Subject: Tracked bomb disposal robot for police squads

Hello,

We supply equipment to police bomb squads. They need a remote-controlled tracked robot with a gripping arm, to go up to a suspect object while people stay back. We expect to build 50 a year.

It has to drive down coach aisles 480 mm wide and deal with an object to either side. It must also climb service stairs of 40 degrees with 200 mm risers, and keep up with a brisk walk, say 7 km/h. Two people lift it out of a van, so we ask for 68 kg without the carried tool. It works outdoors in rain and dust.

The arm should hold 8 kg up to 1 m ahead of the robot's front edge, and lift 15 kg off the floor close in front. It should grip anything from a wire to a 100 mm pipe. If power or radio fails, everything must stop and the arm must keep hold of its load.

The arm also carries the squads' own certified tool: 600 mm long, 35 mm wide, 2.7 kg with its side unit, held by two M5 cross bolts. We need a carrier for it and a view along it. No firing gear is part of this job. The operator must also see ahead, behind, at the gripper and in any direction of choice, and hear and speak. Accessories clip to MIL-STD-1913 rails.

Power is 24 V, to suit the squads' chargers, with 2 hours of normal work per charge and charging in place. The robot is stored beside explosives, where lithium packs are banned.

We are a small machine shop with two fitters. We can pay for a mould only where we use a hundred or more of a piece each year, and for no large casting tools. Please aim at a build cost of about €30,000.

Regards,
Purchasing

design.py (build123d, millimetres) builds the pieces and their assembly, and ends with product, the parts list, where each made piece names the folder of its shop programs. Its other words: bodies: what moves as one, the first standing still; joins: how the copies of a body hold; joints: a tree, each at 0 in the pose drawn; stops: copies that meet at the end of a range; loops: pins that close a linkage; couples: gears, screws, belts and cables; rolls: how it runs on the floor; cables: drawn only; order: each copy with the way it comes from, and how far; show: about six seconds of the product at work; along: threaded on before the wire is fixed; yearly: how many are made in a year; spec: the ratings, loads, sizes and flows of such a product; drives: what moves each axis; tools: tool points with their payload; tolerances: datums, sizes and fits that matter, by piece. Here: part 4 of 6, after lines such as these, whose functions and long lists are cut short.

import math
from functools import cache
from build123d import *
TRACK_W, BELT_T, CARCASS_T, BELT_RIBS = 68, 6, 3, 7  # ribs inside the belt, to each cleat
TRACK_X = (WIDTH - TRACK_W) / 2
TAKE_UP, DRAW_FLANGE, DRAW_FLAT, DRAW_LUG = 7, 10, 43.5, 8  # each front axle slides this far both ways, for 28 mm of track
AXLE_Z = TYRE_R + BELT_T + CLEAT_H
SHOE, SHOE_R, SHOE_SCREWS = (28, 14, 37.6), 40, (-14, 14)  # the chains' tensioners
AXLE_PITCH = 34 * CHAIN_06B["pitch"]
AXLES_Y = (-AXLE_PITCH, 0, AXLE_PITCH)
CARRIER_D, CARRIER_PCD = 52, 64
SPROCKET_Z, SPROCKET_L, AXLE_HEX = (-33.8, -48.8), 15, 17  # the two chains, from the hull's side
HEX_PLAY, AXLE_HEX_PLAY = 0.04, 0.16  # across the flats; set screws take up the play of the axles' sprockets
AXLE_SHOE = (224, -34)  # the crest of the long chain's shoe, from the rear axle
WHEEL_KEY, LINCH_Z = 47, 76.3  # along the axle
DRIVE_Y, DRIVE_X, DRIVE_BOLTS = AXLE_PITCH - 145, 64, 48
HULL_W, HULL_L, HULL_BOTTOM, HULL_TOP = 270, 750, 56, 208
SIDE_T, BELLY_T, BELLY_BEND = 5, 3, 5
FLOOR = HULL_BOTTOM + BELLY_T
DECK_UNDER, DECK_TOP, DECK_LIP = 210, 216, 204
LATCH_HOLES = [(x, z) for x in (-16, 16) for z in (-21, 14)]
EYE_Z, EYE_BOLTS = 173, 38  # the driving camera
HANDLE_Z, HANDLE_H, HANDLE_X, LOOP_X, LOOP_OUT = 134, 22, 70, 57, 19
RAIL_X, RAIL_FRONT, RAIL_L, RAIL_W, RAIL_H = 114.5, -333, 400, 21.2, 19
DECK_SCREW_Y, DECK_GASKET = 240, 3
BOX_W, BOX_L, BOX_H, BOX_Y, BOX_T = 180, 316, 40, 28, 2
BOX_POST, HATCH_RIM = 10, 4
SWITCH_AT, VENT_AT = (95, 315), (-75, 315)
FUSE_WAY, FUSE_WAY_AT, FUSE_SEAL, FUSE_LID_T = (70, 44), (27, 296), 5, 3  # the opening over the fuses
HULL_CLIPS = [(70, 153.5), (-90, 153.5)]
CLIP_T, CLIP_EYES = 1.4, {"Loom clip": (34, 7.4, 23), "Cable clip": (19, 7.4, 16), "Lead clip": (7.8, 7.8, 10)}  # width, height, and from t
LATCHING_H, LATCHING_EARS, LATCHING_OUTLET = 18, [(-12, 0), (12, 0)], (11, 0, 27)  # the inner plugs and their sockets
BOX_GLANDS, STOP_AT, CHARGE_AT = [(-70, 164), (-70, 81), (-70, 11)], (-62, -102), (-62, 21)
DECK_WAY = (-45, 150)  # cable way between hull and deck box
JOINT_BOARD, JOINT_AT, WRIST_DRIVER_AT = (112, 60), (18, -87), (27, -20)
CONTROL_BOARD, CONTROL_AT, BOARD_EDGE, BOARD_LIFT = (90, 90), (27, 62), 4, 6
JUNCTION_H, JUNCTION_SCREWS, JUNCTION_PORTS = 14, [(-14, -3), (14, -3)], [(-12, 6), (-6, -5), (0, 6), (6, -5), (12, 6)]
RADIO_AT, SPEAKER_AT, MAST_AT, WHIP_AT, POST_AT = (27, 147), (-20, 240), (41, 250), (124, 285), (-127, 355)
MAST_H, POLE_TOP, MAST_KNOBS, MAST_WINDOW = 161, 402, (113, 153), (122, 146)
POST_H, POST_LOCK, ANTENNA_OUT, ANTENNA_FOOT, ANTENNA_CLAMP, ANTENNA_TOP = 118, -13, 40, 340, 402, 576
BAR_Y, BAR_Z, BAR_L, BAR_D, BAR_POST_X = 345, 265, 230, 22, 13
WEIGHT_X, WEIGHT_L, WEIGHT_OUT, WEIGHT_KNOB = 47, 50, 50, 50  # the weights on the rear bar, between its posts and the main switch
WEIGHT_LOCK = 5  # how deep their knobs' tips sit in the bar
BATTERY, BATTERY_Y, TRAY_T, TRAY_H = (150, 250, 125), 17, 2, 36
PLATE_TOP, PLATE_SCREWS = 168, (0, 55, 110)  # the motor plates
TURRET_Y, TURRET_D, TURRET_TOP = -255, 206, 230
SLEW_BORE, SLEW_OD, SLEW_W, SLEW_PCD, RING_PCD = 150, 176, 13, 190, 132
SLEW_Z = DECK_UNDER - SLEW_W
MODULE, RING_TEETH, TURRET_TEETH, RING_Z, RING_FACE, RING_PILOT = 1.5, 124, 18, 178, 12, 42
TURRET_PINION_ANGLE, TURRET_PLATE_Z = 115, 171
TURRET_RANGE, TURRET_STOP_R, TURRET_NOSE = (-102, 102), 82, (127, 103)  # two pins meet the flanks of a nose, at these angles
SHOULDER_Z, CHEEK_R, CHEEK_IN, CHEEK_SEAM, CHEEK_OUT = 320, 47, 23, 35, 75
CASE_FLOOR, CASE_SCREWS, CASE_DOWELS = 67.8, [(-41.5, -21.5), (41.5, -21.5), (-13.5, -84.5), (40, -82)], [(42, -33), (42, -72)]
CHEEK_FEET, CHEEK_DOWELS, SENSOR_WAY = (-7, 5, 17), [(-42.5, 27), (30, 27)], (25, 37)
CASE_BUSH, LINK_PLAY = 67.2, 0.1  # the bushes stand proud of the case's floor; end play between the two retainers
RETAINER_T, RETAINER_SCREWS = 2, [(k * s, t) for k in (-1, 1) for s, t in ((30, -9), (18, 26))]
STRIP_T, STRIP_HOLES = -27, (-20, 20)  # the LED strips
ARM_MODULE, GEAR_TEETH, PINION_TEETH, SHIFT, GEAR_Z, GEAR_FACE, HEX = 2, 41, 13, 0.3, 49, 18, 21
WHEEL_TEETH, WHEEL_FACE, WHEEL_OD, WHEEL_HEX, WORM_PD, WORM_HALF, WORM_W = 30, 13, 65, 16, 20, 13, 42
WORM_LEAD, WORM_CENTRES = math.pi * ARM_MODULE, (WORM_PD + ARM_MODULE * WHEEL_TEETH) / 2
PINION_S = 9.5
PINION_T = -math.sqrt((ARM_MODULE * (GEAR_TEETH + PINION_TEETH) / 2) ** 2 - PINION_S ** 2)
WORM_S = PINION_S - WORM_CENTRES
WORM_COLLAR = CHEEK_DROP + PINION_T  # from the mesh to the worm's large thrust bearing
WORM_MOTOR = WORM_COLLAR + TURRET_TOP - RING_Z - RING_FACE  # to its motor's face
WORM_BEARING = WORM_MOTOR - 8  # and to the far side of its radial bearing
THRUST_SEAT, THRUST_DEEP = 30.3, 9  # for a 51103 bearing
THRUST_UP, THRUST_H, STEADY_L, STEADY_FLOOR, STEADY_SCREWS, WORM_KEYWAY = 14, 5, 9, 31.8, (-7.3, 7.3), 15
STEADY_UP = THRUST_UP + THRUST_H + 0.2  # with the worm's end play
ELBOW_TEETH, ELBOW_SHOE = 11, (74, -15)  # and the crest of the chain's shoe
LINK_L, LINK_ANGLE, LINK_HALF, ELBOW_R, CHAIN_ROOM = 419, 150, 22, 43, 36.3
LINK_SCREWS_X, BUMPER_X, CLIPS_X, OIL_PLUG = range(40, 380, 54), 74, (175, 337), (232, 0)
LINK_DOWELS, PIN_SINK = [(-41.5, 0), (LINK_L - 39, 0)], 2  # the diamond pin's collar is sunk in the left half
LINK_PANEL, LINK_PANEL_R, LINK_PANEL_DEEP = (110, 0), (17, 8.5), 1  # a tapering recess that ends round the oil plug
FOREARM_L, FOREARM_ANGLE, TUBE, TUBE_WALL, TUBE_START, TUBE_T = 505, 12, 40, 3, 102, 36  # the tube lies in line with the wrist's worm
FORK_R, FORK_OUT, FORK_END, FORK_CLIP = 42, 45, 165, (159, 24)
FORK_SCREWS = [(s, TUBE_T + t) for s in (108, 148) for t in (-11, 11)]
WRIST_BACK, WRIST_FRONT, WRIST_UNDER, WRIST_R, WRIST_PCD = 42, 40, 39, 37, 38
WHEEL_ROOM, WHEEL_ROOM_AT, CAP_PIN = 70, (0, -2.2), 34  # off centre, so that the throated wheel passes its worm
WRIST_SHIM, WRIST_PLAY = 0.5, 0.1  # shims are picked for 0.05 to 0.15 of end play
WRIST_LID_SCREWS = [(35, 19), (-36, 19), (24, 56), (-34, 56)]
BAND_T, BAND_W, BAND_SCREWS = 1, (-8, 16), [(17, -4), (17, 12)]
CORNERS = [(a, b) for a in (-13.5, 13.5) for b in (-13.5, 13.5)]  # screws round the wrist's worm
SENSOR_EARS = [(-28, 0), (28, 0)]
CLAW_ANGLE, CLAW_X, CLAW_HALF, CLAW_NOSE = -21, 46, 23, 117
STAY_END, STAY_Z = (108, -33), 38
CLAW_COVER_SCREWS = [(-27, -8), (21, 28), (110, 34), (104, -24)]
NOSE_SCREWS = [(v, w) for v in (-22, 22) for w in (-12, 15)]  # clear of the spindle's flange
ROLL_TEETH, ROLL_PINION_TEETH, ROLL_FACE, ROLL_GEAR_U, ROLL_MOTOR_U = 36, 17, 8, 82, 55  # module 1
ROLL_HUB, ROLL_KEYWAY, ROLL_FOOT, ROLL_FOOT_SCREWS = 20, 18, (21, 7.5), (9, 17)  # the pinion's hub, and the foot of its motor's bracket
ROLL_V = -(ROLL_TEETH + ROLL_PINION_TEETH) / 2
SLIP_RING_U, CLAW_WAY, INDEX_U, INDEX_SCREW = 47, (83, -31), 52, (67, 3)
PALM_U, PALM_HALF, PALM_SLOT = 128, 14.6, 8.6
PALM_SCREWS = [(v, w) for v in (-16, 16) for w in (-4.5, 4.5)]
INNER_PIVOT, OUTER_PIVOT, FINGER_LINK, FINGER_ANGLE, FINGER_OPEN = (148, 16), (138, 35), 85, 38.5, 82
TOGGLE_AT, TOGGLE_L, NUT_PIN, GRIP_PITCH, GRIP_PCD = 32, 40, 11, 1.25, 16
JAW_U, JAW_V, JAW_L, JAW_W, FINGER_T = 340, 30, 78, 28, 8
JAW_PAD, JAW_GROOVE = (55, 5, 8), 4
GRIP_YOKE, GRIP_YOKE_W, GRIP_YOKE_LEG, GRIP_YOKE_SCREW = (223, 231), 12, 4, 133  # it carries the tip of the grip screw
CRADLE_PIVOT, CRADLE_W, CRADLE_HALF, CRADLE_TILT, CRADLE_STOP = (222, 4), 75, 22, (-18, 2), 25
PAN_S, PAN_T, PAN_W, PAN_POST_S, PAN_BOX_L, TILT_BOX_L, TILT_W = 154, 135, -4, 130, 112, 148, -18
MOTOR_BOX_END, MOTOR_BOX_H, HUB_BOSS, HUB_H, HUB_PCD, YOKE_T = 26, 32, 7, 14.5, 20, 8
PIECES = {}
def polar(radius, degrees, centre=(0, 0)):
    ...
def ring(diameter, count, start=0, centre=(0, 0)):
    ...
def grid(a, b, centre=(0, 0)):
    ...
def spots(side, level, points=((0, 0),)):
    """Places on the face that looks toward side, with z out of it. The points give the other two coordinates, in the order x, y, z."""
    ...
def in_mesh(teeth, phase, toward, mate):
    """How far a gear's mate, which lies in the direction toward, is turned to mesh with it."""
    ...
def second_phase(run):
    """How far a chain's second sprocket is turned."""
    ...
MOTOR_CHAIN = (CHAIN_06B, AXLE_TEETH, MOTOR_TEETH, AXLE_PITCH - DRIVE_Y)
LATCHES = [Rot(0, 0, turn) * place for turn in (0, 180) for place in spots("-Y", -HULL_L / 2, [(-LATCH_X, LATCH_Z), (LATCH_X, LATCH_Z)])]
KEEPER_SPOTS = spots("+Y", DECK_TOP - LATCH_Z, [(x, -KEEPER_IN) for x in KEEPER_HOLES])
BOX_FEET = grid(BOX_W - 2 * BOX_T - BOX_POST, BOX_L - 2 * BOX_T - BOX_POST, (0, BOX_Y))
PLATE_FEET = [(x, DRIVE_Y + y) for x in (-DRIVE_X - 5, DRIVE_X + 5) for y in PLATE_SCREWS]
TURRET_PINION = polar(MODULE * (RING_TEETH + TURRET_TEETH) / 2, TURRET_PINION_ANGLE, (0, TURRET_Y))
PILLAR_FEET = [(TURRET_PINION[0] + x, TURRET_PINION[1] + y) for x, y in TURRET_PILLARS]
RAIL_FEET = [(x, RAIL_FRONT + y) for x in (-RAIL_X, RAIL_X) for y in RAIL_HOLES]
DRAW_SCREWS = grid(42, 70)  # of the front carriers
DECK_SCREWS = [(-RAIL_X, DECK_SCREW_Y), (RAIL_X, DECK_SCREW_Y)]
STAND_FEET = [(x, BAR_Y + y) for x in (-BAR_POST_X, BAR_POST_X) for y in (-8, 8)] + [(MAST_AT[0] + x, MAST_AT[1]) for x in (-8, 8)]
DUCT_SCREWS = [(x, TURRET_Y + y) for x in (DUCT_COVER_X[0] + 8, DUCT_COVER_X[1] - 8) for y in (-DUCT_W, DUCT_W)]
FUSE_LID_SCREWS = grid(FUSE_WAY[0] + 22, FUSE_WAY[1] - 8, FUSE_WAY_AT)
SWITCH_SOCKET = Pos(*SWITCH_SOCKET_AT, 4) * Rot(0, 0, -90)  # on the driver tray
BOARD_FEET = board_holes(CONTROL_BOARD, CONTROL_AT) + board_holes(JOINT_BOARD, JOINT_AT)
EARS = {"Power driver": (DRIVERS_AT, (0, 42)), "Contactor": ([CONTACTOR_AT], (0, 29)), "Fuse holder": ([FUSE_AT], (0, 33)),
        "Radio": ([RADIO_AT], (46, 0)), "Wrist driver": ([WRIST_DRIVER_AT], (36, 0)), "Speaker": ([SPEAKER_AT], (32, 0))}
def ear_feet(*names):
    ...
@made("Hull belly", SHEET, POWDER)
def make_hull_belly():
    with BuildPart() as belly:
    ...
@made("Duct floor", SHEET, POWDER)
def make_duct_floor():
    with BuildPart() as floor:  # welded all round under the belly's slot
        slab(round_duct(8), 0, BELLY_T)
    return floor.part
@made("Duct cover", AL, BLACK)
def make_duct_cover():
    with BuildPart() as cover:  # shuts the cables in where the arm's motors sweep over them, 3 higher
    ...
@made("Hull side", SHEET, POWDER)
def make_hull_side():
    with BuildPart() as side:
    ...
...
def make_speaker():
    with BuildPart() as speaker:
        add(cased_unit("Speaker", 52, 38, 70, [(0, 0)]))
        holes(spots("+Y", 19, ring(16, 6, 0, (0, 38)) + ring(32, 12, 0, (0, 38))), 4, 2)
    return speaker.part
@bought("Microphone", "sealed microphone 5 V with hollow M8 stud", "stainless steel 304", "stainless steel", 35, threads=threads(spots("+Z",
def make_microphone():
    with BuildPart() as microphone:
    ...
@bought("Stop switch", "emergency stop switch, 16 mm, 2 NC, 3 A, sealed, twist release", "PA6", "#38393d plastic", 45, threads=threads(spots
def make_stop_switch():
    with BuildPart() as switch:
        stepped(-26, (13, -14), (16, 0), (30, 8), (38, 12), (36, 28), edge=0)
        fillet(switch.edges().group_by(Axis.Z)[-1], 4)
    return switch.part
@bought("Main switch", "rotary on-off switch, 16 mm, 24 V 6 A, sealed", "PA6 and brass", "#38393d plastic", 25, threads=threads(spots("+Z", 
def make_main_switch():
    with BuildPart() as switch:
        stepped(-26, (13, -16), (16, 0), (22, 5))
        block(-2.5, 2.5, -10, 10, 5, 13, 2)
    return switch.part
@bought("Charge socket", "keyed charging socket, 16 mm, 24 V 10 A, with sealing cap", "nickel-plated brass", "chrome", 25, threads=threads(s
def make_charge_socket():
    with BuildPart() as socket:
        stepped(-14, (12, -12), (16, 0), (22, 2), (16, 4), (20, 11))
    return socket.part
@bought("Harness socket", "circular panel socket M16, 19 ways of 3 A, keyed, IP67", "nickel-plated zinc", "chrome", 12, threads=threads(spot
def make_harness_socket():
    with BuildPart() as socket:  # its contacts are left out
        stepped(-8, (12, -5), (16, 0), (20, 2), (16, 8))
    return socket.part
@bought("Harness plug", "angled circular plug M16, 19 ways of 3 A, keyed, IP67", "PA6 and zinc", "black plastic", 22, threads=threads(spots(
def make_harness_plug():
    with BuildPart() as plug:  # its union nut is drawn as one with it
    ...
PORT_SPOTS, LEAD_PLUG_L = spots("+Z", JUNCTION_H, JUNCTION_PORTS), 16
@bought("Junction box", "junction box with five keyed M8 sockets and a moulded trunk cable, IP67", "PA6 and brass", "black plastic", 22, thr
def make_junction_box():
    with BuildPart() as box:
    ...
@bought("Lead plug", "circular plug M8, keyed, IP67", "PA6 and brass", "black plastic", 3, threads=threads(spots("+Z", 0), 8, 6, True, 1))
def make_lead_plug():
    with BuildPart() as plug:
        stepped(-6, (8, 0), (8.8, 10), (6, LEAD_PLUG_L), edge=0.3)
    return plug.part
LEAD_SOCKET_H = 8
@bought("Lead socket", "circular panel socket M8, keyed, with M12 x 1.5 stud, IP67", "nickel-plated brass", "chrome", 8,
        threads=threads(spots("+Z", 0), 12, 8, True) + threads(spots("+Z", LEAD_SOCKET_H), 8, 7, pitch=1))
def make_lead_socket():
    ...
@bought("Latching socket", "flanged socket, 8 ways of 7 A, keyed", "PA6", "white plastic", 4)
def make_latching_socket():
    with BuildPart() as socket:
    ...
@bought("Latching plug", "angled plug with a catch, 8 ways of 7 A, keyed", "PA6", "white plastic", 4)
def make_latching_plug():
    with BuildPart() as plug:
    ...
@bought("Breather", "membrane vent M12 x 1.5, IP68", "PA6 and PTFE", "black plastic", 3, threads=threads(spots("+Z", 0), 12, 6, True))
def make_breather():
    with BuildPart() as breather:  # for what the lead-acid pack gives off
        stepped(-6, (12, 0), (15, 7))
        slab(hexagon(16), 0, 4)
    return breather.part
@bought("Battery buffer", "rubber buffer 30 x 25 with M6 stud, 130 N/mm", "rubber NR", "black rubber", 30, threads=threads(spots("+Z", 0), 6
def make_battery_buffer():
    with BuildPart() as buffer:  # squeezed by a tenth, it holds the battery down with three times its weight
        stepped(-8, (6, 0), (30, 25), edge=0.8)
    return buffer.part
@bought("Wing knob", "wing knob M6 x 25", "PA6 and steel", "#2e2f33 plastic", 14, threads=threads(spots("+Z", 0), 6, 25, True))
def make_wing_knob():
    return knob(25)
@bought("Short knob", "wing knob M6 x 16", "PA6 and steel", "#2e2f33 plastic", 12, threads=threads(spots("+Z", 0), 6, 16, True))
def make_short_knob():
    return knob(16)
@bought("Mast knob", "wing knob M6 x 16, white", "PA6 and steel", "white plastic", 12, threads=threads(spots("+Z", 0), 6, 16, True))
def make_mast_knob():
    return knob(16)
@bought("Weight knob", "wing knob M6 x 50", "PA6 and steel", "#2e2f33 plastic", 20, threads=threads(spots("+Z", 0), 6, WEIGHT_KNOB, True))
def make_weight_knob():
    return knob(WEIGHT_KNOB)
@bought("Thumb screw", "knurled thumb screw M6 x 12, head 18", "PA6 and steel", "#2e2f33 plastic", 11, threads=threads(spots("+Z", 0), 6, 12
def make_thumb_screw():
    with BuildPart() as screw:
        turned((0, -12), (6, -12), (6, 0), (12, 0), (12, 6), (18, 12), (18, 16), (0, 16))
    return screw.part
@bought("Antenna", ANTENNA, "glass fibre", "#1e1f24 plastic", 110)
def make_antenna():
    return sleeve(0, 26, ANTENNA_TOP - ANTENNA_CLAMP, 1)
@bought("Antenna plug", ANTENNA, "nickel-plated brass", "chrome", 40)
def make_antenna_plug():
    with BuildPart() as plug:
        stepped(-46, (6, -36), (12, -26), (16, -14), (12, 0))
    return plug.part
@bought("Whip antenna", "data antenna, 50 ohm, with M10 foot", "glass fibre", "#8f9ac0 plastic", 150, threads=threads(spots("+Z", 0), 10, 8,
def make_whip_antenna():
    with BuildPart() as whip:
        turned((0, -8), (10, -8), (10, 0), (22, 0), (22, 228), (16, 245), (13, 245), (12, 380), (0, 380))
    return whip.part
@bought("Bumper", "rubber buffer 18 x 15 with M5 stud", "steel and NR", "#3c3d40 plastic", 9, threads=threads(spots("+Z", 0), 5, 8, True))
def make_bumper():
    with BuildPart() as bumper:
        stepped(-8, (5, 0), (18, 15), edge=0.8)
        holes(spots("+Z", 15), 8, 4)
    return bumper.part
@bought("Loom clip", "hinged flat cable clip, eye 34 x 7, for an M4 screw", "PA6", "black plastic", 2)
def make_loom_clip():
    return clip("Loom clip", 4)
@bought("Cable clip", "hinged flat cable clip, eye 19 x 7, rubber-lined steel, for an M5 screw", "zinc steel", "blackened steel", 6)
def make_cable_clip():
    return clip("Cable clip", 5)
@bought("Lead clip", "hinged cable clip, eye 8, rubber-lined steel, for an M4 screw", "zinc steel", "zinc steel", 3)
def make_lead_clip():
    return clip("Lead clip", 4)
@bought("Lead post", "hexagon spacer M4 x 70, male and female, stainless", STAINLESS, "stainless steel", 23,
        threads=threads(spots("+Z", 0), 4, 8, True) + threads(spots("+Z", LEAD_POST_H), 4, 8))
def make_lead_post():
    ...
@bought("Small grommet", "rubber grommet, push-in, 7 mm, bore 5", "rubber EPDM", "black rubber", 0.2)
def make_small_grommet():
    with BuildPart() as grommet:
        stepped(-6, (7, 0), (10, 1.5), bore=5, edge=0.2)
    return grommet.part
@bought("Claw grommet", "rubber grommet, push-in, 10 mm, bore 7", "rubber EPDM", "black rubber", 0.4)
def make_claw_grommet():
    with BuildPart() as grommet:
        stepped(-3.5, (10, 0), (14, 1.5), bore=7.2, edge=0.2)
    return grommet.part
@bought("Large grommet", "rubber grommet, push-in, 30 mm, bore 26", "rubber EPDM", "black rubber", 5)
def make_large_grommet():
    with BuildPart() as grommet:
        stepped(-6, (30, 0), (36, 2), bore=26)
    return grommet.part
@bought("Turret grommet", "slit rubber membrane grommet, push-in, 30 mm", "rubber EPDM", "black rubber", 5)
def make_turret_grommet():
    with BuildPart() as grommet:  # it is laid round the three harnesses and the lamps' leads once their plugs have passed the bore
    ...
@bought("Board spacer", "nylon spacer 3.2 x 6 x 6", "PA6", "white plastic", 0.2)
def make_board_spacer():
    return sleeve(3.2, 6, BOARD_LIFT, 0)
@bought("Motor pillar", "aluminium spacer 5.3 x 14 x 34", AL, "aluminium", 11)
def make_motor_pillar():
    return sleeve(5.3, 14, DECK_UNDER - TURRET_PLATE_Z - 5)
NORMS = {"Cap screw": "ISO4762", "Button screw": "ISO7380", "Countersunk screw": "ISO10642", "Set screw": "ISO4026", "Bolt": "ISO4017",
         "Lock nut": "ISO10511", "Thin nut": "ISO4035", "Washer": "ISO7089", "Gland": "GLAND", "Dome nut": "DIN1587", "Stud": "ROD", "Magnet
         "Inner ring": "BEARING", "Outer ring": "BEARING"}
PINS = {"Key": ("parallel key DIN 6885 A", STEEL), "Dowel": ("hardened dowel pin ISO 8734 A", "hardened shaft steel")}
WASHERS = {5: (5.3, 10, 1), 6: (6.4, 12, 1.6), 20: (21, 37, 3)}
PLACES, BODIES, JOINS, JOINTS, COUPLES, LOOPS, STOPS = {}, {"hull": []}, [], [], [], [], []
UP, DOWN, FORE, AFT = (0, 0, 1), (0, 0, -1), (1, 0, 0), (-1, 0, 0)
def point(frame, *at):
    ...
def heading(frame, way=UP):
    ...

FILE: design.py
def copy_of(name, body, place):
    if name not in PIECES:
        kind, size = name.rsplit(" ", 1)
        PIECES[name] = {"bought": f"{NORMS[kind]} {size}"} if kind in NORMS else {"bought": f"{PINS[kind][0]} {size}", "material": PINS[kind][1], "finish": "steel"}
        if "screw" in kind or "nut" in kind or kind in ("Bolt", "Stud", "Washer"):
            PIECES[name]["finish"] = "stainless steel"
    PLACES.setdefault(name, []).append(place)
    BODIES.setdefault(body, []).append(f"{name}-{len(PLACES[name])}")
    return BODIES[body][-1]


class Bench:
    """The steps in which a unit is put together. A way is the side that a piece comes from, in its own coordinates."""

    def __init__(self, name, body):
        self.name, self.body, self.steps = name, body, []

    def step(self, copies, place, way, **more):
        if isinstance(way, str):
            self.steps.append({"put": copies, "in_place": way})
        elif isinstance(way, list):
            self.steps.append({"put": copies, "path": [heading(place, move) for move in way]})
        else:
            self.steps.append({"put": copies, "from": heading(place, way), "travel": 50, **more})

    def put(self, name, places, way=UP, body=None, **joins):
        for place in places if isinstance(places, list) else [places]:
            copy = copy_of(name, body or self.body, place)
            self.step([copy], place, way)
            JOINS.extend([copy, other, how] for how, other in joins.items())
        return copy

    def screws(self, name, frame, places, body=None):
        return self.put(name, [frame * p for p in places], UP, body)

    def unit(self, way, *parts):
        """The parts (name, body, place) of one bought unit go in together."""
        copies = [copy_of(*part) for part in parts]
        self.step(copies, parts[0][2], way)
        return copies

    def bearing(self, number, place, way, housing, turning):
        outer, inner = self.unit(way, (f"Outer ring {number}", self.body, place), (f"Inner ring {number}", turning, place))
        JOINS.append([outer, housing, "press"])
        return inner

    def clips(self, name, places, body=None):
        self.put(name, places, UP, body)
        self.put("Button screw M5x8" if name == "Cable clip" else "Button screw M4x6", [place * Pos(0, 0, CLIP_T) for place in places], UP, body)

    def mount(self, unit, frame, way=UP, **more):
        self.steps.append({"group": unit.name, "steps": unit.steps})
        self.step(["@" + unit.name], frame, way, **more)


def joint(name, on, moves, frame, way=UP, kind="hinge", **more):
    JOINTS.append({"name": name, "type": kind, "on": on, "moves": moves, "at": point(frame), "axis": heading(frame, way), **more})


def couple(follows, drive, follower, driver, **more):
    COUPLES.append({"follows": follows, "drive": drive, "between": [follower, driver], **more})


def stops(name, ends, fixed, moving):
    STOPS.extend({"joint": name, "at": end, "between": [copy, fixed]} for end, copy in zip(ends, moving))


def pressed(shaft, *rings):
    JOINS.extend([race, shaft, "press"] for race in rings)


GROUND = Location()
SIDE_VIEW = Plane((0, 0, 0), x_dir=(0, -1, 0), z_dir=(-1, 0, 0)).location
TURRET = Pos(0, TURRET_Y, 0)
SHOULDER = Pos(0, TURRET_Y, SHOULDER_Z) * SIDE_VIEW
LINK = SHOULDER * Rot(0, 0, LINK_ANGLE)
FOREARM = LINK * Pos(LINK_L, 0) * Rot(0, 0, FOREARM_ANGLE - LINK_ANGLE)
WRIST = FOREARM * Pos(FOREARM_L, TUBE_T - WORM_CENTRES)
STAY = WRIST * Rot(0, 0, CLAW_ANGLE - FOREARM_ANGLE)
CLAW = STAY * Pos(0, 0, -CLAW_X)
CRADLE = FOREARM * Pos(0, 0, CRADLE_W)
PAN = FOREARM * spots("+Y", PAN_T, [(PAN_S, PAN_W)])[0]
TILT = FOREARM * Pos(PAN_S, PAN_T + HUB_H + YOKE_T + TILT_BOX_L - MOTOR_BOX_END, PAN_W + TILT_W) * Rot(0, 0, 90)
HEAD = TILT * Rot(0, 0, -90 - FOREARM_ANGLE)
OVER, ALONG = Rot(180, 0, 0), spots("+X", 0)[0]
lift = lambda z: Pos(0, 0, z)
robot = Bench("robot", "hull")

# Every screw in a tapped metal hole goes in with a locking sealant. The flanges on the hull, the gear cases and the arm's covers
# are bedded on liquid gasket, which is left out

# Hull: TIG-welded, then coated
belly = robot.put("Hull belly", GROUND)
robot.put("Battery tray", Pos(0, BATTERY_Y, FLOOR), weld=belly)
robot.put("Duct floor", lift(HULL_BOTTOM - BELLY_T), DOWN, weld=belly)
walls = [robot.put("Hull side", ALONG * lift(x), way, weld=belly) for x, way in ((-HULL_W / 2, DOWN), (HULL_W / 2 - SIDE_T, UP))]
for x, y in RAIL_FEET + DECK_SCREWS:
    robot.put("Deck lug", Pos(x, y, DECK_UNDER) * Rot(0, 0, 180 * (x < 0)), weld=walls[x > 0])
DRAW_LUGS = spots("-Y", -HULL_L / 2, [(k * (HULL_W + DRAW_FLANGE) / 2, AXLE_Z) for k in (-1, 1)])
for place, turn, wall in zip(DRAW_LUGS, (180, 0), walls):
    robot.put("Draw lug", place * Rot(0, 0, turn), weld=wall)
RIGHT_CLIPS = [place * Rot(0, 0, 180) for place in spots("+X", SIDE_T - HULL_W / 2, HULL_CLIPS)]
LEFT_CLIPS = spots("-X", HULL_W / 2 - SIDE_T, HULL_CLIPS)
robot.clips("Loom clip", RIGHT_CLIPS)
robot.clips("Lead clip", LEFT_CLIPS)
for latch in LATCHES:
    robot.put("Latch", latch)
    robot.screws("Button screw M4x12", latch, spots("+Z", 2, LATCH_HOLES))
    robot.screws("Lock nut M4", latch, spots("-Z", -BELLY_T, LATCH_HOLES))
EYE = spots("-Y", BELLY_T - HULL_L / 2, [(0, EYE_Z)])[0]
eye = Bench("front camera", "hull")
case = eye.put("Front camera case", EYE)
JOINS.append([eye.unit(UP, ("Ring camera", "hull", EYE * lift(-11)), ("Ring camera lens", "hull", EYE * lift(-11)))[0], case, "glue"])
robot.mount(eye, EYE, DOWN)
robot.screws("Button screw M4x10", EYE, spots("+Z", BELLY_T, grid(EYE_BOLTS, EYE_BOLTS)))
HANDLE = Pos(0, -HULL_L / 2, HANDLE_Z) * Rot(0, 0, 180)
robot.put("Front handle", HANDLE, (0, 1, 0))
robot.screws("Cap screw M6x35", HANDLE, spots("+Y", 22, [(-HANDLE_X, 0), (HANDLE_X, 0)]))
robot.screws("Lock nut M6", HANDLE, spots("-Y", -BELLY_T, [(-HANDLE_X, 0), (HANDLE_X, 0)]))
robot.screws("Tow loop", HANDLE, spots("+Z", HANDLE_H / 2, [(-LOOP_X, LOOP_OUT), (LOOP_X, LOOP_OUT)]))

# Axles and wheels
SIDES = {"left": lift(AXLE_Z) * ALONG, "right": lift(AXLE_Z) * ALONG * OVER}
sprockets, tyres = {}, {}
for side, outward in SIDES.items():
    for chains, (station, piece, y) in enumerate(zip(("front", "middle", "rear"), ("Front axle", "Axle", "Rear axle"), AXLES_Y)):
        name, seat = f"{side} {station} wheel", outward * Pos(y, 0, HULL_W / 2)
        at = seat * Rot(0, 0, 180 * (side == "right"))
        joint(name, "hull", name, Pos(at.position), FORE)
        hub, spindle = Bench(f"{side} {station} axle", "hull"), Bench(f"{side} {station} spindle", "hull")
        carrier = hub.put("Axle carrier" if chains else "Front carrier", seat)
        shaft = spindle.put(piece, at, body=name)
        pressed(shaft, spindle.bearing(6004, at * lift(1), DOWN, carrier, name))  # by its inner ring, up to the collar
        hub.mount(spindle, at)  # by the outer ring
        pressed(shaft, hub.bearing(6004, at * lift(-18), DOWN, carrier, name))  # by both rings at once, with axle and carrier on the anvil
        hub.put("Axle seal", at * lift(13), press=carrier)
        hub.put("Circlip", at * lift(-19.25), DOWN, name, snap=shaft)
        hub.put("Key 6x6x45", at * Pos(6.5, 0, WHEEL_KEY), FORE, name, press=shaft)
        robot.mount(hub, at)
        if chains:
            robot.screws("Cap screw M5x12", at, spots("+Z", 7, ring(CARRIER_PCD, 4, 45)))
        else:
            robot.screws("Washer M5", at, spots("+Z", DRAW_FLANGE, DRAW_SCREWS))
            robot.screws("Cap screw M5x16", at, spots("+Z", DRAW_FLANGE + WASHERS[5][2], DRAW_SCREWS))
            robot.put("Stud M5x45", seat * DRAW_STUD * lift(31))
            robot.put("Lock nut M5", DRAW_LUGS[side == "left"] * lift(DRAW_LUG))
        for z in SPROCKET_Z[:chains]:
            sprockets[name, z] = robot.put("Axle sprocket", at * lift(z), DOWN, name)
            robot.screws("Set screw M5x10", at * lift(z), sprocket_screw((AXLE_HEX - AXLE_HEX_PLAY) / 2 + 10), name)
        wheel, middle = Bench(name, name), at * lift(TRACK_X - HULL_W / 2)
        tyres[name] = wheel.put("Tyre", middle, glue=wheel.put("Wheel", middle))
        robot.mount(wheel, at)
        robot.put("Washer M20", middle * lift(25), body=name)
        robot.put("Linch pin", at * spots("+Y", 0, [(0, LINCH_Z)])[0], body=name, clamp=shaft)  # its ring snaps over the axle's end

# Track drives and tracks. Chains drive the rear and middle wheels, and the track takes the front wheel round.
# A track goes on with its front axle slid back, and is then drawn to 450 N in each run: wet, the rear wheel alone passes 390 N.
MOTOR_PHASE = Rot(0, 0, 180 + second_phase(MOTOR_CHAIN))
for side, outward in SIDES.items():
    name, at, rear = f"{side} motor", outward * Pos(DRIVE_Y, 0, DRIVE_X), f"{side} rear wheel"
    joint(name, "hull", name, Pos(at.position), FORE)
    drive = Bench(f"{side} drive", "hull")
    drive.put("Motor plate", SIDES["left"] * Pos(DRIVE_Y, 0, DRIVE_X if side == "left" else -DRIVE_X - 10))
    drive.unit(DOWN, ("Track motor", "hull", at), ("Track motor shaft", name, at * MOTOR_PHASE))
    drive.screws("Washer M5", at * lift(10), DRIVE_SPOTS)
    drive.screws("Bolt M5x20", at * lift(10 + WASHERS[5][2]), DRIVE_SPOTS)
    small = outward * Pos(DRIVE_Y, 0, HULL_W / 2 + SPROCKET_Z[1]) * MOTOR_PHASE
    driver = drive.put("Motor sprocket", small, body=name)
    drive.screws("Set screw M5x8", small, sprocket_screw(15.5), name)
    robot.mount(drive, GROUND)
    long_run, short_run = [outward * Pos(AXLE_PITCH, 0, HULL_W / 2 + z) * Rot(0, 0, 180) for z in SPROCKET_Z]
    long_run = Pos(long_run.position) * SIDE_VIEW
    couple(name, rear, driver, sprockets[rear, SPROCKET_Z[1]], belt=robot.put("Motor chain", short_run, "wound"))
    couple(f"{side} middle wheel", rear, sprockets[f"{side} middle wheel", SPROCKET_Z[0]], sprockets[rear, SPROCKET_Z[0]], belt=robot.put("Axle chain", long_run, "wound"))
    feet = [(AXLE_SHOE[0], z) for z in SHOE_SCREWS]  # two screws draw the shoe down; their nuts lock them to the belly
    robot.screws("Thin nut M5", long_run, spots("+Y", FLOOR - AXLE_Z, feet))
    robot.put("Chain shoe", long_run * Pos(*AXLE_SHOE) * Rot(0, 0, 180), [(0, -3, 0), (0, 0, 40 if side == "left" else -40), (0, -150, 0)])
    robot.screws("Button screw M5x60", long_run, spots("-Y", HULL_BOTTOM - AXLE_Z, feet))
robot.screws("Button screw M5x12", GROUND, spots("-Z", HULL_BOTTOM, PLATE_FEET))
for side, x in (("left", TRACK_X), ("right", -TRACK_X)):
    at, track = Pos(x, 0, AXLE_Z) * SIDE_VIEW, Bench(f"{side} track", "hull")
    carcass = track.put("Track carcass", at)
    track.put("Track", at, overmould=carcass)
    robot.mount(track, at, "wound")
    couple(f"{side} front wheel", f"{side} rear wheel", tyres[f"{side} front wheel"], tyres[f"{side} rear wheel"], belt=carcass)
    for place in LUG_SPOTS:
        robot.put("Guide lug", at * place * Pos(0, -BELT_T), [(0, 0, 12)])
        robot.put("Lug screw", at * place * Rot(-90, 0, 0))


def fit_unit(bench, name, level, screw="Button screw M4x8"):
    bench.put(name, spots("+Z", level, EARS[name][0]))
    bench.put(screw, spots("+Z", level + 2, ear_feet(name)))


def fit_socket(bench, place):
    copy = bench.put("Latching socket", place)
    bench.screws("Button screw M3x6", place, spots("+Z", 2, LATCHING_EARS))
    return copy


# Power electronics
robot.put("Driver tray", lift(PLATE_TOP))
robot.put("Button screw M5x12", spots("+Z", PLATE_TOP + 4, PLATE_FEET))
for name in ("Power driver", "Contactor", "Fuse holder"):
    fit_unit(robot, name, PLATE_TOP + 4, "Button screw M4x6")
SWITCH_PLUG = lift(PLATE_TOP) * SWITCH_SOCKET
switch_socket = fit_socket(robot, SWITCH_PLUG)

# Lower link, closed round the elbow's chain
CHEEKS = (("shoulder", SHOULDER, LINK_ANGLE, "lower link"), ("elbow", SHOULDER * Rot(0, 180, 0), 90 - LINK_ANGLE, "sprocket shaft"))
ELBOW = LINK * Pos(LINK_L, 0) * Rot(0, 0, ELBOW_PHASE)
link = Bench("lower link", "lower link")
half = link.put("Left link half", LINK)
for name, at in zip(("Dowel 5x28", "Diamond pin"), LINK_DOWELS):
    link.put(name, LINK * Pos(*at, -14), press=half)
rings = [link.bearing(6005, at * lift(-LINK_HALF), DOWN, half, body) for at, body in ((LINK, "sprocket shaft"), (ELBOW, "forearm"))]
shafts = {"elbow": link.put("Sprocket shaft", CHEEKS[1][1] * Rot(0, 0, CHEEKS[1][2]), body="sprocket shaft", press=rings[0])}
elbow_shaft = link.put("Elbow shaft", ELBOW, DOWN, "forearm", press=rings[1])
couple("sprocket shaft", "elbow", link.put("Elbow sprocket", LINK * Rot(0, 0, 90), body="sprocket shaft"), link.put("Elbow sprocket", ELBOW, body="forearm"), belt=link.put("Elbow chain", LINK, "wound"))
link.put("Dowel 8x16", [ELBOW * place for place in spots("-Z", -CHEEK_IN, FLANGE_DOWELS)], body="forearm", press=elbow_shaft)
link.put("Chain shoe", LINK * Pos(*ELBOW_SHOE))
lid = Bench("right link half", "lower link")
half = lid.put("Right link half", LINK)
lid.put("Shaft bush", LINK * lift(9), press=half)
pressed(elbow_shaft, lid.bearing(6004, ELBOW * lift(10), UP, half, "forearm"))
shafts["shoulder"] = lid.put("Shoulder shaft", LINK)
lid.put("Dowel 8x12", [LINK * place for place in spots("+Z", 9.3, FLANGE_DOWELS)], press=shafts["shoulder"])
lid.screws("Countersunk screw M6x12", LINK, spots("-Z", 9, FLANGE_SCREWS))
link.mount(lid, LINK)
link.screws("Cap screw M4x25", LINK, spots("+Z", LINK_HALF - 7, LINK_SCREWS))
link.screws("Cap screw M5x70", LINK, SHOE_HEADS)
link.screws("Set screw M4x4", LINK, spots("-Z", -SHOE[2] / 2 - 4, [SHOE_LOCK]))
link.put("Button screw M5x8", LINK * Pos(*OIL_PLUG, LINK_HALF - LINK_PANEL_DEEP))  # the chain is oiled here
link.put("Bumper", LINK * BUMPER_SPOT)
link.clips("Cable clip", [LINK * place for place in CLIP_SPOTS])


def fit_sensor(bench, place, turning, screw="Button screw M3x6"):
    rotor = bench.unit(UP, ("Angle sensor", bench.body, place), ("Angle sensor rotor", turning, place))[1]
    bench.screws(screw, place, spots("+Z", 2, SENSOR_EARS))
    return rotor


def fit_junction(bench, place):
    bench.put("Junction box", place)
    bench.screws("Button screw M3x20", place, spots("+Z", JUNCTION_H, JUNCTION_SCREWS))
    bench.screws("Lead plug", place, PORT_SPOTS)


def worm_turn(wheel, toward):
    """How far a worm that lies in the direction toward is turned to mesh with its wheel."""
    return Rot(0, 0, (wheel - toward) * WHEEL_TEETH)


# Turret: each cheek holds a worm stage and a spur stage
GEARING = GEAR_TEETH / PINION_TEETH
pinion_phase = lambda phase: in_mesh(GEAR_TEETH, phase, math.degrees(math.atan2(PINION_T, PINION_S)), PINION_TEETH)
WORM_SPOT = spots("+Y", PINION_T, [(WORM_S, WORM_W)])[0]
turret, under = Bench("turret", "turret"), Bench("ring gear", "turret")
disc, ring_gear, meshes = turret.put("Turret disc", TURRET), under.put("Ring gear", TURRET * lift(RING_Z)), {}
turret.put("Microphone", TURRET * Pos(*MICROPHONE_AT, TURRET_TOP))
turret.put("Turret grommet", TURRET * lift(TURRET_TOP), press=disc)
turret.put("Dowel 4x16", [TURRET * Pos(*p, TURRET_TOP - 9) for p in on_disc(CHEEK_DOWELS)], press=disc)
turret.put("Dowel 6x16", TURRET * Pos(*RING_DOWEL, SLEW_Z - 6), DOWN, press=disc)
turret_pins = [under.put("Dowel 8x16", TURRET * Pos(*p, TURRET_PLATE_Z + 0.3), DOWN, press=ring_gear) for p in TURRET_PINS]
fit_junction(under, TURRET * lift(RING_Z) * TURRET_JUNCTION)
for name, at, phase, body in CHEEKS:
    cheek, axis = Bench(f"{name} cheek", "turret"), at * Pos(PINION_S, PINION_T) * Rot(0, 0, pinion_phase(phase))
    plate = cheek.put("Cheek plate", at)
    cheek.put("Bearing retainer", at * lift(CHEEK_SEAM))
    cheek.screws("Button screw M4x10", at, spots("+Z", CHEEK_SEAM + RETAINER_T, RETAINER_SCREWS))
    pressed(shafts[name], cheek.bearing(6005, at * lift(CHEEK_IN), DOWN, plate, body))
    cheek.put("Flanged bush", axis * lift(CHEEK_SEAM - 0.5), press=plate)
    cheek.put("Dowel 4x16", [at * Pos(*p, CHEEK_SEAM - 9) for p in CASE_DOWELS], press=plate)
    cheek.put("Worm steady", at * Pos(WORM_S, PINION_T + STEADY_UP, WORM_W))
    cheek.screws("Countersunk screw M4x20", at, spots("-Z", CHEEK_IN, STEADY_AT))
    cheek.screws("Button screw M4x6", at, GREASE_PLUG)
    sensor = fit_sensor(cheek, at * lift(CHEEK_SEAM + RETAINER_T), body, "Button screw M3x8")
    stage, drive = Bench(f"{name} pinion", f"{name} pinion"), Bench(f"{name} worm", f"{name} worm")
    pinion, wheel = stage.put("Pinion shaft", axis), stage.put("Worm wheel", axis * lift(WORM_W), DOWN)
    cheek.mount(stage, at)
    upright = at * WORM_SPOT * worm_turn(pinion_phase(phase), 180)
    worm = drive.put("Worm", upright)
    drive.put("Thrust bearing", upright * lift(THRUST_UP))
    cheek.mount(drive, upright, DOWN, lead=WORM_LEAD, at=point(upright))
    link.mount(cheek, at)
    link.put("Sensor sleeve", at * Rot(0, 0, phase) * lift(CHEEK_SEAM), body=body, glue=sensor)
    meshes[name] = axis, link.put("Output gear", at * Rot(0, 0, phase) * lift(GEAR_Z), body=body), pinion, wheel, worm
    cover = Bench(f"{name} gear case", "turret")
    case = cover.put("Gear case", at)
    cover.put("Shaft bush", at * lift(CASE_BUSH), DOWN, press=case)
    cover.put("Small bush", axis * lift(CASE_BUSH), DOWN, press=case)
    link.mount(cover, at)
    link.screws("Cap screw M4x45", at, spots("+Z", CHEEK_OUT - 6, CASE_SCREWS), "turret")
    pressed(worm, turret.bearing(6903, upright * lift(-WORM_BEARING), DOWN, disc, drive.body))
    turret.put("Large thrust bearing", upright * lift(-WORM_COLLAR - THRUST_DEEP), body=drive.body)
    under.unit(DOWN, ("Arm motor", "turret", at * WORM_SPOT * lift(-WORM_MOTOR)), ("Arm motor shaft", drive.body, upright * lift(-WORM_MOTOR)))
    under.screws("Countersunk screw M4x12", at * WORM_SPOT * lift(SLEW_Z - RING_Z - RING_FACE - WORM_MOTOR), ARM_MOTOR_SPOTS)
turret.mount(link, GROUND)
turret.screws("Cap screw M6x35", TURRET, spots("-Z", TURRET_TOP - 20, CHEEK_BOLTS))
joint("turret", "hull", "turret", TURRET * lift(SLEW_Z), range=TURRET_RANGE)
joint("shoulder", "turret", "lower link", SHOULDER, range=[-20 - LINK_ANGLE, 180 - LINK_ANGLE])  # from the turret's front edge to lying back
joint("elbow", "lower link", "forearm", FOREARM, range=[-23, 170], after={"shoulder": -40, "wrist": 90})  # from folded to past straight
joint("sprocket shaft", "turret", "sprocket shaft", SHOULDER)
for name, at, phase, body in CHEEKS:
    axis, gear, pinion, wheel, worm = meshes[name]
    joint(f"{name} pinion", "turret", f"{name} pinion", axis * lift(WORM_W))
    joint(f"{name} worm", "turret", f"{name} worm", at * WORM_SPOT)
    couple(f"{name} pinion", name if name == "shoulder" else body, pinion, gear, ratio=-GEARING if name == "shoulder" else GEARING)
    couple(f"{name} worm", f"{name} pinion", worm, wheel, ratio=WHEEL_TEETH)
for place in spots("+X", CHEEK_R, [(STRIP_T, k * (CHEEK_IN + CHEEK_SEAM) / 2) for k in (1, -1)]):
    turret.put("LED strip", SHOULDER * place)
    turret.screws("Button screw M3x8", SHOULDER * place, spots("+Z", 4, [(x, 0) for x in STRIP_HOLES]))

# Deck
deck, slewing = Bench("deck", "hull"), Bench("slewing ring", "hull")
lid = deck.put("Deck", GROUND)
deck.put("Deck gasket", lift(DECK_UNDER - DECK_GASKET), DOWN, glue=lid)
deck.put("Box gasket", lift(DECK_TOP), glue=lid)
deck.put("Fuse gasket", lift(FUSE_REBATE), glue=lid)
housing = slewing.put("Slewing housing", TURRET * lift(SLEW_Z))
rings = slewing.unit(UP, ("Slewing outer ring", "hull", TURRET * lift(SLEW_Z)), ("Slewing inner ring", "turret", TURRET * lift(SLEW_Z)))
pressed(housing, rings[0])
pressed(disc, rings[1])
deck.mount(slewing, GROUND, DOWN)
deck.screws("Countersunk screw M5x20", TURRET, spots("+Z", DECK_TOP, ring(SLEW_PCD, 8, 22.5)))
deck.put("Turret seal", TURRET * lift(DECK_TOP))
deck.mount(turret, GROUND)
deck.mount(under, GROUND, DOWN)
deck.screws("Cap screw M6x20", TURRET, spots("-Z", RING_Z + RING_FACE, RING_SCREWS), "turret")
SLEWER = Pos(*TURRET_PINION, TURRET_PLATE_Z)
drive, axis = Bench("turret drive", "hull"), SLEWER * Rot(0, 0, in_mesh(RING_TEETH, 0, TURRET_PINION_ANGLE, TURRET_TEETH))
stops("turret", TURRET_RANGE, drive.put("Turret motor plate", SLEWER), turret_pins)
shaft = drive.unit(DOWN, ("Turret motor", "hull", SLEWER), ("Turret motor shaft", "turret pinion", axis))[1]
drive.screws("Countersunk screw M4x12", SLEWER * lift(5), TURRET_MOTOR_SPOTS)
pinion = drive.put("Turret pinion", axis * lift(RING_Z - TURRET_PLATE_Z), body="turret pinion", glue=shaft)
deck.put("Motor pillar", spots("+Z", TURRET_PLATE_Z + 5, PILLAR_FEET), DOWN)
deck.mount(drive, GROUND, DOWN)
deck.put("Countersunk screw M5x45", spots("+Z", DECK_TOP, PILLAR_FEET))
joint("turret pinion", "hull", "turret pinion", SLEWER)
couple("turret pinion", "turret", pinion, ring_gear, ratio=-RING_TEETH / TURRET_TEETH)
fit_unit(deck, "Speaker", DECK_TOP)
deck.put("Main switch", Pos(*SWITCH_AT, DECK_TOP))
deck.put("Thin nut M16x1.5", spots("-Z", DECK_UNDER, [SWITCH_AT]))
deck.put("Breather", Pos(*VENT_AT, DECK_TOP))
deck.put("Bar post", spots("+X", -BAR_POST_X, [(BAR_Y, BAR_Z)]) + spots("+X", BAR_POST_X, [(BAR_Y, BAR_Z)]), (0, 1, 0))
deck.put("Mast socket", Pos(*MAST_AT, DECK_TOP))
deck.put("Countersunk screw M6x16", spots("-Z", DECK_UNDER, STAND_FEET))
deck.screws("Button screw M3x6", Pos(*MAST_AT, DECK_TOP), MAST_SCREWS)
deck.put("Rear bar", spots("+X", 0, [(BAR_Y, BAR_Z)]))
deck.put("Set screw M5x8", spots("+Z", BAR_Z + BAR_D / 2 + 8, [(-BAR_POST_X, BAR_Y), (BAR_POST_X, BAR_Y)]))
deck.put("Antenna post", Pos(*POST_AT, DECK_TOP))
deck.put("Countersunk screw M6x16", spots("-Z", DECK_UNDER, [POST_AT]))
robot.mount(deck, GROUND)
robot.put("Countersunk screw M5x20", spots("+Z", DECK_TOP, DECK_SCREWS))
robot.put("Rail", [Pos(x, RAIL_FRONT, DECK_TOP) for x in (-RAIL_X, RAIL_X)])
robot.put("Cap screw M5x25", spots("+Z", DECK_TOP + RAIL_H - 8.5, RAIL_FEET))
robot.put("Rail stop", spots("-Y", RAIL_FRONT, [(-RAIL_X, DECK_TOP + 11), (RAIL_X, DECK_TOP + 11)]))
robot.put("Button screw M5x16", [place * lift(6) for place in PLACES["Rail stop"]])
for latch in LATCHES:  # the latches are drawn shut, so the keepers slide in under their hooks
    robot.put("Latch keeper", latch, [(20, 0, 0), (0, 40, 0)])
    robot.screws("Button screw M4x8", latch * Pos(0, 2), KEEPER_SPOTS)

# The deck goes on, and comes off, with no lead joined to the hull. Through the battery's opening its cables are then laid in the duct,
# covered, clipped and plugged into the arm's driver; the main switch is plugged in through the opening over the fuses
robot.put("Duct cover", lift(FLOOR), [(0, 0, 1), (0, 97, 0), (0, 0, 40), (0, 130, 0), (0, 0, 130)])
robot.put("Button screw M4x8", spots("-Z", HULL_BOTTOM, DUCT_SCREWS))
robot.put("Latching plug", SWITCH_PLUG, snap=switch_socket)
robot.put("Fuse lid", lift(DECK_TOP))
robot.put("Button screw M4x8", spots("+Z", DECK_TOP + FUSE_LID_T, FUSE_LID_SCREWS))
robot.put("Battery", Pos(0, BATTERY_Y, FLOOR + TRAY_T), [(0, 0, 164), (0, 75, 0), (0, 0, 42), (-300, 0, 0)])  # over the right track; with the link raised, straight down

# Hatch and deck box. The battery is charged in place; to renew it, four screws open box and hatch, and it lifts out by its straps
hatch = Bench("hatch", "hull")
hatch.put("Large grommet", Pos(*DECK_WAY, DECK_TOP), press=hatch.put("Battery hatch", lift(DECK_TOP)))
hatch.put("Washer M6", spots("-Z", DECK_UNDER, [(0, BATTERY_Y)]))
hatch.put("Battery buffer", spots("-Z", DECK_UNDER - WASHERS[6][2], [(0, BATTERY_Y)]))
hatch.put("Board spacer", spots("+Z", DECK_TOP, BOARD_FEET))
hatch.put("Control board", Pos(*CONTROL_AT, DECK_TOP + BOARD_LIFT))
hatch.put("Joint board", Pos(*JOINT_AT, DECK_TOP + BOARD_LIFT))
hatch.put("Button screw M3x12", spots("+Z", DECK_TOP + BOARD_LIFT + 1.6, BOARD_FEET))
fit_unit(hatch, "Radio", DECK_TOP)
fit_unit(hatch, "Wrist driver", DECK_TOP)
robot.mount(hatch, GROUND)
box, BOX_TOP = Bench("deck box", "hull"), DECK_TOP + HATCH_RIM + BOX_H
box.put("Box post", spots("+Z", BOX_TOP - BOX_H, BOX_FEET), DOWN, weld=box.put("Deck box", Pos(0, BOX_Y, BOX_TOP - BOX_H)))
box.put("Gland M12", spots("+Z", BOX_TOP, BOX_GLANDS))
box.put("Thin nut M12x1.5", spots("-Z", BOX_TOP - BOX_T, BOX_GLANDS))
CHARGER = spots("-Y", BOX_Y - BOX_L / 2, [(CHARGE_AT[0], BOX_TOP - BOX_H + CHARGE_AT[1])])[0]
box.put("Charge socket", CHARGER)
box.put("Thin nut M16x1.5", CHARGER * lift(-BOX_T) * OVER)
box.put("Stop switch", Pos(*STOP_AT, BOX_TOP))
box.put("Thin nut M16x1.5", spots("-Z", BOX_TOP - BOX_T, [STOP_AT]))
robot.mount(box, GROUND)
robot.put("Cap screw M4x50", spots("+Z", BOX_TOP, BOX_FEET))

# Mast and antennas
MAST = Pos(*MAST_AT, POLE_TOP)
REAR_CAMERA = MAST * Pos(-22, -20, 6) * ALONG
mast = Bench("mast", "hull")
mast.put("Mast pole", MAST)
mast.put("Mast plate", MAST)
mast.put("Countersunk screw M6x16", MAST * lift(6))
mast.screws("Button screw M3x6", MAST, MAST_PLATE_SCREWS)
mast.put("Box camera", REAR_CAMERA, (0, 1, 0))
mast.screws("Button screw M4x12", REAR_CAMERA * Pos(0, -6), CAMERA_SPOTS)
robot.mount(mast, GROUND)
for name, z in zip(("Short knob", "Mast knob"), MAST_KNOBS):
    robot.put(name, spots("-X", MAST_AT[0] - 24.95, [(MAST_AT[1], DECK_TOP + z)])[0] * Rot(0, 0, 90))
robot.put("Whip antenna", Pos(*WHIP_AT, DECK_TOP))
BRACKET, AERIAL = Pos(*POST_AT, DECK_TOP + POST_H - 8), Pos(POST_AT[0] - ANTENNA_OUT, POST_AT[1], 0)
robot.put("Antenna arm", BRACKET, AFT)
robot.put("Wing knob", BRACKET * ALONG * lift(7) * Rot(0, 0, 90))
robot.screws("Button screw M5x30", BRACKET, spots("-X", -27, [(0, POST_LOCK)]))
robot.put("Antenna stud", AERIAL * lift(ANTENNA_FOOT))
robot.put("Thin nut M10x1", BRACKET * Pos(-ANTENNA_OUT, 0, -5) * OVER)
robot.put("Antenna foot", AERIAL * lift(ANTENNA_FOOT))
robot.put("Antenna spine", AERIAL * spots("-Y", 27, [(0, ANTENNA_FOOT)])[0], DOWN)
collar = robot.put("Antenna clamp", AERIAL * lift(ANTENNA_CLAMP))
robot.screws("Button screw M4x10", AERIAL, spots("+Y", 27, [(x, z) for x in (-6, 6) for z in (ANTENNA_FOOT + 6, ANTENNA_CLAMP + 5)]))
JOINS.append([robot.unit(UP, ("Antenna", "hull", AERIAL * lift(ANTENNA_CLAMP)), ("Antenna plug", "hull", AERIAL * lift(ANTENNA_CLAMP)))[0], collar, "clamp"])
robot.screws("Cap screw M4x16", AERIAL, spots("-Y", -7, [(-21.5, ANTENNA_CLAMP + 5)]))
robot.put("Rear weight", [Pos(x, BAR_Y, BAR_Z) for x in (-WEIGHT_X, WEIGHT_X)])  # by hand, once the robot is out of the van
robot.put("Weight knob", spots("+Y", BAR_Y + BAR_D / 2 - WEIGHT_LOCK + WEIGHT_KNOB, [(-WEIGHT_X, BAR_Z), (WEIGHT_X, BAR_Z)]))

# Wrist
WRIST_WORM = WRIST * Pos(0, WORM_CENTRES) * ALONG
wrist, axis = Bench("wrist", "forearm"), WRIST_WORM * Rot(0, 0, 180) * worm_turn(CLAW_ANGLE - FOREARM_ANGLE, 90)
case = wrist.put("Wrist case", WRIST)
wrist.put("Large thrust bearing", axis * lift(-WORM_COLLAR - THRUST_DEEP), body="wrist worm")
worm = wrist.put("Worm", axis, body="wrist worm", press=wrist.bearing(6903, axis * lift(-WORM_BEARING), DOWN, case, "wrist worm"))
wrist.put("Thrust bearing", axis * lift(THRUST_UP), body="wrist worm")
cap = Bench("wrist cap", "forearm")
cap.put("Wrist bush", WRIST_WORM * lift(STEADY_UP + 0.4), DOWN, press=cap.put("Wrist cap", WRIST_WORM))
wrist.mount(cap, WRIST_WORM)
wrist.put("Dowel 5x36", WRIST * Pos(CAP_PIN, WORM_CENTRES, -17.2), press=case)
drive, at = Bench("wrist drive", "forearm"), WRIST_WORM * lift(-WORM_MOTOR)
drive.put("Wrist motor plate", at)
drive.unit(DOWN, ("Wrist motor", "forearm", at), ("Wrist motor shaft", "wrist worm", axis * lift(-WORM_MOTOR)))
drive.screws("Countersunk screw M3x10", at * lift(4), WRIST_MOTOR_SPOTS)
wrist.mount(drive, at, DOWN)
wrist.screws("Cap screw M3x10", at, spots("-Z", 0, CORNERS))
wheel = copy_of("Worm wheel", "claw", STAY)
wrist.step([wheel], WRIST, [(0, -4.6, 0), (0, 0, -40)])
stage = Bench("wrist shaft", "forearm")
inner_ring = stage.bearing(6804, WRIST * lift(-TUBE / 2), DOWN, stage.put("Wrist lid", WRIST), "claw")
shaft = stage.put("Wrist shaft", STAY, DOWN, "claw", press=inner_ring)
wrist.mount(stage, WRIST, DOWN)

wrist.screws("Button screw M3x8", WRIST, spots("-Z", -TUBE / 2, WRIST_LID_SCREWS))
wrist.put("Wrist shim", STAY * lift(WHEEL_FACE / 2), body="claw")
wrist.put("Wrist spacer", STAY * lift(WHEEL_FACE / 2 + WRIST_SHIM), body="claw")
at = WRIST * lift(TUBE / 2 - 7)
pressed(shaft, wrist.unit(UP, ("Outer ring 6902", "forearm", at), ("Inner ring 6902", "claw", at))[1])
wrist_sensor = fit_sensor(wrist, WRIST * lift(TUBE / 2), "claw")
wrist.put("Wrist band", WRIST * Plane.ZX.location, (0, 1, -1), glue=case)
wrist.screws("Button screw M3x6", WRIST, spots("+X", WRIST_FRONT + BAND_T, BAND_SCREWS))
joint("wrist", "forearm", "claw", WRIST, range=[FOREARM_ANGLE - CLAW_ANGLE + end for end in (-90, 90)])
joint("wrist worm", "forearm", "wrist worm", WRIST_WORM)
couple("wrist worm", "wrist", worm, wheel, ratio=WHEEL_TEETH)

# Forearm. The wrist slides in with its motor's lead and plug ahead of it; they are drawn out of the window and plugged into the socket box
forearm = Bench("forearm", "forearm")
forearm.put("Forearm tube", FOREARM)
forearm.put("Tube plug", FOREARM, AFT)
forearm.mount(wrist, FOREARM, FORE)
forearm.screws("Button screw M5x10", WRIST, SPIGOT_SPOTS)
box = Bench("socket box", "forearm")
box.put("Socket box", FOREARM)
box.screws("Harness socket", FOREARM, HARNESS_SPOTS.values())
box.put("Lead socket", FOREARM * SENSOR_SOCKET)
box.put("Latching plug", FOREARM * MOTOR_SOCKET, snap=fit_socket(box, FOREARM * MOTOR_SOCKET))
forearm.mount(box, FOREARM, DOWN)
forearm.screws("Cap screw M3x30", FOREARM, spots("-Z", SOCKET_BOX_OUT, SOCKET_BOX_SCREWS))
SENSOR_PLUG = FOREARM * SENSOR_SOCKET * lift(LEAD_SOCKET_H)
forearm.put("Lead plug", SENSOR_PLUG)
fit_junction(forearm, FOREARM * HEAD_JUNCTION)
forearm.screws("Head post", FOREARM, spots("+Y", TUBE_T + TUBE / 2, [(PAN_POST_S, PAN_W)]))
lid = Bench("pan lid", "forearm")
lid.put("Small grommet", PAN * lift(-MOTOR_BOX_H - 6) * PAN_WAY, press=lid.put("Pan lid", PAN * lift(-MOTOR_BOX_H - 6)))
forearm.mount(lid, PAN)
forearm.put("Countersunk screw M8x70", PAN * Pos(PAN_POST_S - PAN_S, 0, -MOTOR_BOX_H))
robot.body = "forearm"
robot.put("Left fork plate", FOREARM, DOWN)
robot.screws("Cap screw M6x16", FOREARM, [p * lift(-6) for p in FLANGE_SPOTS])
robot.mount(forearm, FOREARM)
robot.put("Right fork plate", FOREARM)
robot.screws("Cap screw M6x30", FOREARM, spots("+Z", FORK_OUT - 10, FORK_SCREWS) + spots("-Z", 10 - FORK_OUT, FORK_SCREWS))
HARNESS_CLIP = FOREARM * spots("-Z", -FORK_OUT, [FORK_CLIP])[0]
robot.clips("Cable clip", [HARNESS_CLIP])

# Claw body and roll
ROLL = CLAW * ALONG
robot.body, claw = "claw", Bench("claw body", "claw")
case = claw.put("Claw body", CLAW)
claw.put("Claw grommet", CLAW * Pos(*CLAW_WAY, CLAW_HALF), press=case)
claw.put("Index switch", CLAW * Pos(*INDEX_SCREW, 19.5), DOWN)
claw.put("Button screw M3x8", CLAW * Pos(*INDEX_SCREW, CLAW_HALF))
slip_ring = claw.unit((0, -1, 0), ("Slip ring", "claw", ROLL * lift(SLIP_RING_U)), ("Slip ring rotor", "palm", ROLL * lift(SLIP_RING_U)))
claw.put("Countersunk screw M3x10", CLAW * Pos(SLIP_RING_U - 6, 0, CLAW_HALF))
robot.mount(claw, CLAW, DOWN)
robot.screws("Countersunk screw M5x12", CLAW, spots("-Z", 13, ring(WRIST_PCD, 4, 45)))
drive, at = Bench("roll drive", "claw"), ROLL * Pos(ROLL_V, 0, ROLL_MOTOR_U)
drive.put("Roll bracket", at)
drive.unit(DOWN, ("Roll motor", "claw", at), ("Roll motor shaft", "roll pinion", at))
drive.screws("Countersunk screw M3x10", at * lift(6), ROLL_MOTOR_SPOTS)
stage, axis = Bench("roll pinion", "roll pinion"), ROLL * Pos(ROLL_V, 0)
pinion = stage.put("Roll pinion", axis * lift(ROLL_GEAR_U))
stage.put("Tip bush", axis * lift(ROLL_GEAR_U), press=pinion)
drive.mount(stage, axis)
drive.screws("Set screw M3x3", CLAW, spots("-Z", -7, [(ROLL_GEAR_U - ROLL_HUB / 2, ROLL_V)]), "roll pinion")
robot.mount(drive, CLAW, DOWN)
robot.put("Pinion pin", axis)  # it lines the drive up before the bracket is screwed down
robot.screws("Button screw M4x10", CLAW, spots("+Z", CLAW_HALF, BRACKET_SCREWS))
gear = robot.put("Roll gear", ROLL * lift(ROLL_GEAR_U), [(0, 0, -2.5), (3, 0, 0), (0, -45, 0)], "palm")
cartridge = Bench("claw spindle", "claw")  # each bearing is pressed on by its inner ring, with the spindle's flange on the anvil
spindle = cartridge.put("Claw spindle", ROLL, body="palm", glue=slip_ring[1])  # a dab of silicone takes the slip ring's rotor round
cartridge.put("Claw nose", ROLL * lift(CLAW_NOSE), DOWN)
pressed(spindle, cartridge.bearing(6805, ROLL * lift(CLAW_NOSE - 7), DOWN, case, "palm"))
cartridge.put("Bearing spacer", ROLL * lift(CLAW_NOSE - 17), DOWN)
pressed(spindle, cartridge.bearing(6805, ROLL * lift(CLAW_NOSE - 24), DOWN, case, "palm"))
cartridge.put("Magnet 4x2", ROLL * INDEX_MAGNET * lift(-2.3), body="palm", glue=spindle)
robot.mount(cartridge, ROLL)  # pressed in by the nose, which bears on the outer rings
JOINS.append([gear, spindle, "glue"])
robot.screws("Countersunk screw M3x8", ROLL, spots("+Z", CLAW_NOSE + 3, NOSE_SCREWS))
palm = Bench("palm", "palm")
block_copy = palm.put("Palm", CLAW)
screw = palm.unit(DOWN, ("Grip motor", "palm", ROLL * lift(PALM_U)), ("Grip screw", "grip screw", ROLL * lift(PALM_U)))[1]
palm.screws("Cap screw M2.5x12", ROLL * lift(PALM_U + 6), GRIP_MOTOR_SPOTS)
robot.mount(palm, ROLL)
robot.screws("Cap screw M4x12", ROLL, spots("+Z", PALM_U + 5.5, PALM_SCREWS), "palm")
robot.screws("Dog screw", ROLL * lift(ROLL_GEAR_U), DOG_SPOTS, "palm")
robot.put("Claw cover", CLAW * lift(-CLAW_HALF), DOWN)
robot.screws("Button screw M3x8", CLAW, spots("-Z", -CLAW_HALF, CLAW_COVER_SCREWS))
robot.put("Wrist hub", STAY, glue=wrist_sensor)
robot.put("Stay rod", CLAW * Pos(*STAY_END, CLAW_HALF))
robot.put("Wrist stay", STAY * lift(STAY_Z))
robot.put("Button screw M6x16", STAY * lift(STAY_Z + 4))
robot.put("Cap screw M6x75", STAY * Pos(*STAY_END, STAY_Z + 4))
CLAW_CLIPS = [STAY * lift(STAY_Z) * place for place in STAY_CLIPS]
robot.clips("Lead clip", CLAW_CLIPS)
joint("claw roll", "claw", "palm", ROLL * lift(CLAW_NOSE))
joint("roll pinion", "claw", "roll pinion", at)
couple("roll pinion", "claw roll", pinion, gear, ratio=-ROLL_TEETH / ROLL_PINION_TEETH)


def nut_place(angle):
    """Where the grip nut stands when the finger links are at this angle."""
    u, v = polar(TOGGLE_AT, angle, INNER_PIVOT)
    return u + math.sqrt(TOGGLE_L ** 2 - (v - NUT_PIN) ** 2)


# Fingers: the nut draws two toggles, and each finger rides on a parallelogram
FINGER_SHUT = math.degrees(math.asin((KNUCKLE[1] - INNER_PIVOT[1] - JAW_V + JAW_PAD[1] / 2) / FINGER_LINK))
NUT_U, TOGGLE_PIN = nut_place(FINGER_ANGLE), polar(TOGGLE_AT, FINGER_ANGLE, INNER_PIVOT)
GRIP_RANGE = [round(nut_place(angle) - NUT_U, 2) for angle in (FINGER_OPEN, FINGER_SHUT)]
nut = robot.put("Grip nut", CLAW * Pos(NUT_U, 0), FORE, "grip nut")
yoke = Bench("grip yoke", "palm")
yoke.put("Tip bush", ROLL * lift(GRIP_YOKE[0]), press=yoke.put("Grip yoke", CLAW))
robot.mount(yoke, ROLL)
robot.screws("Countersunk screw M3x8", CLAW, GRIP_YOKE_SPOTS, "palm")
robot.put("Washer M5", ROLL * lift(PALM_U + GRIP_TIP), body="grip screw")
robot.put("Dome nut M5", ROLL * lift(PALM_U + GRIP_TIP + WASHERS[5][2]), body="grip screw")
joint("grip", "palm", "grip nut", ROLL * lift(NUT_U), kind="slide", range=GRIP_RANGE)
joint("grip screw", "palm", "grip screw", ROLL * lift(PALM_U))
couple("grip screw", "grip", screw, nut, ratio=-360 / GRIP_PITCH)
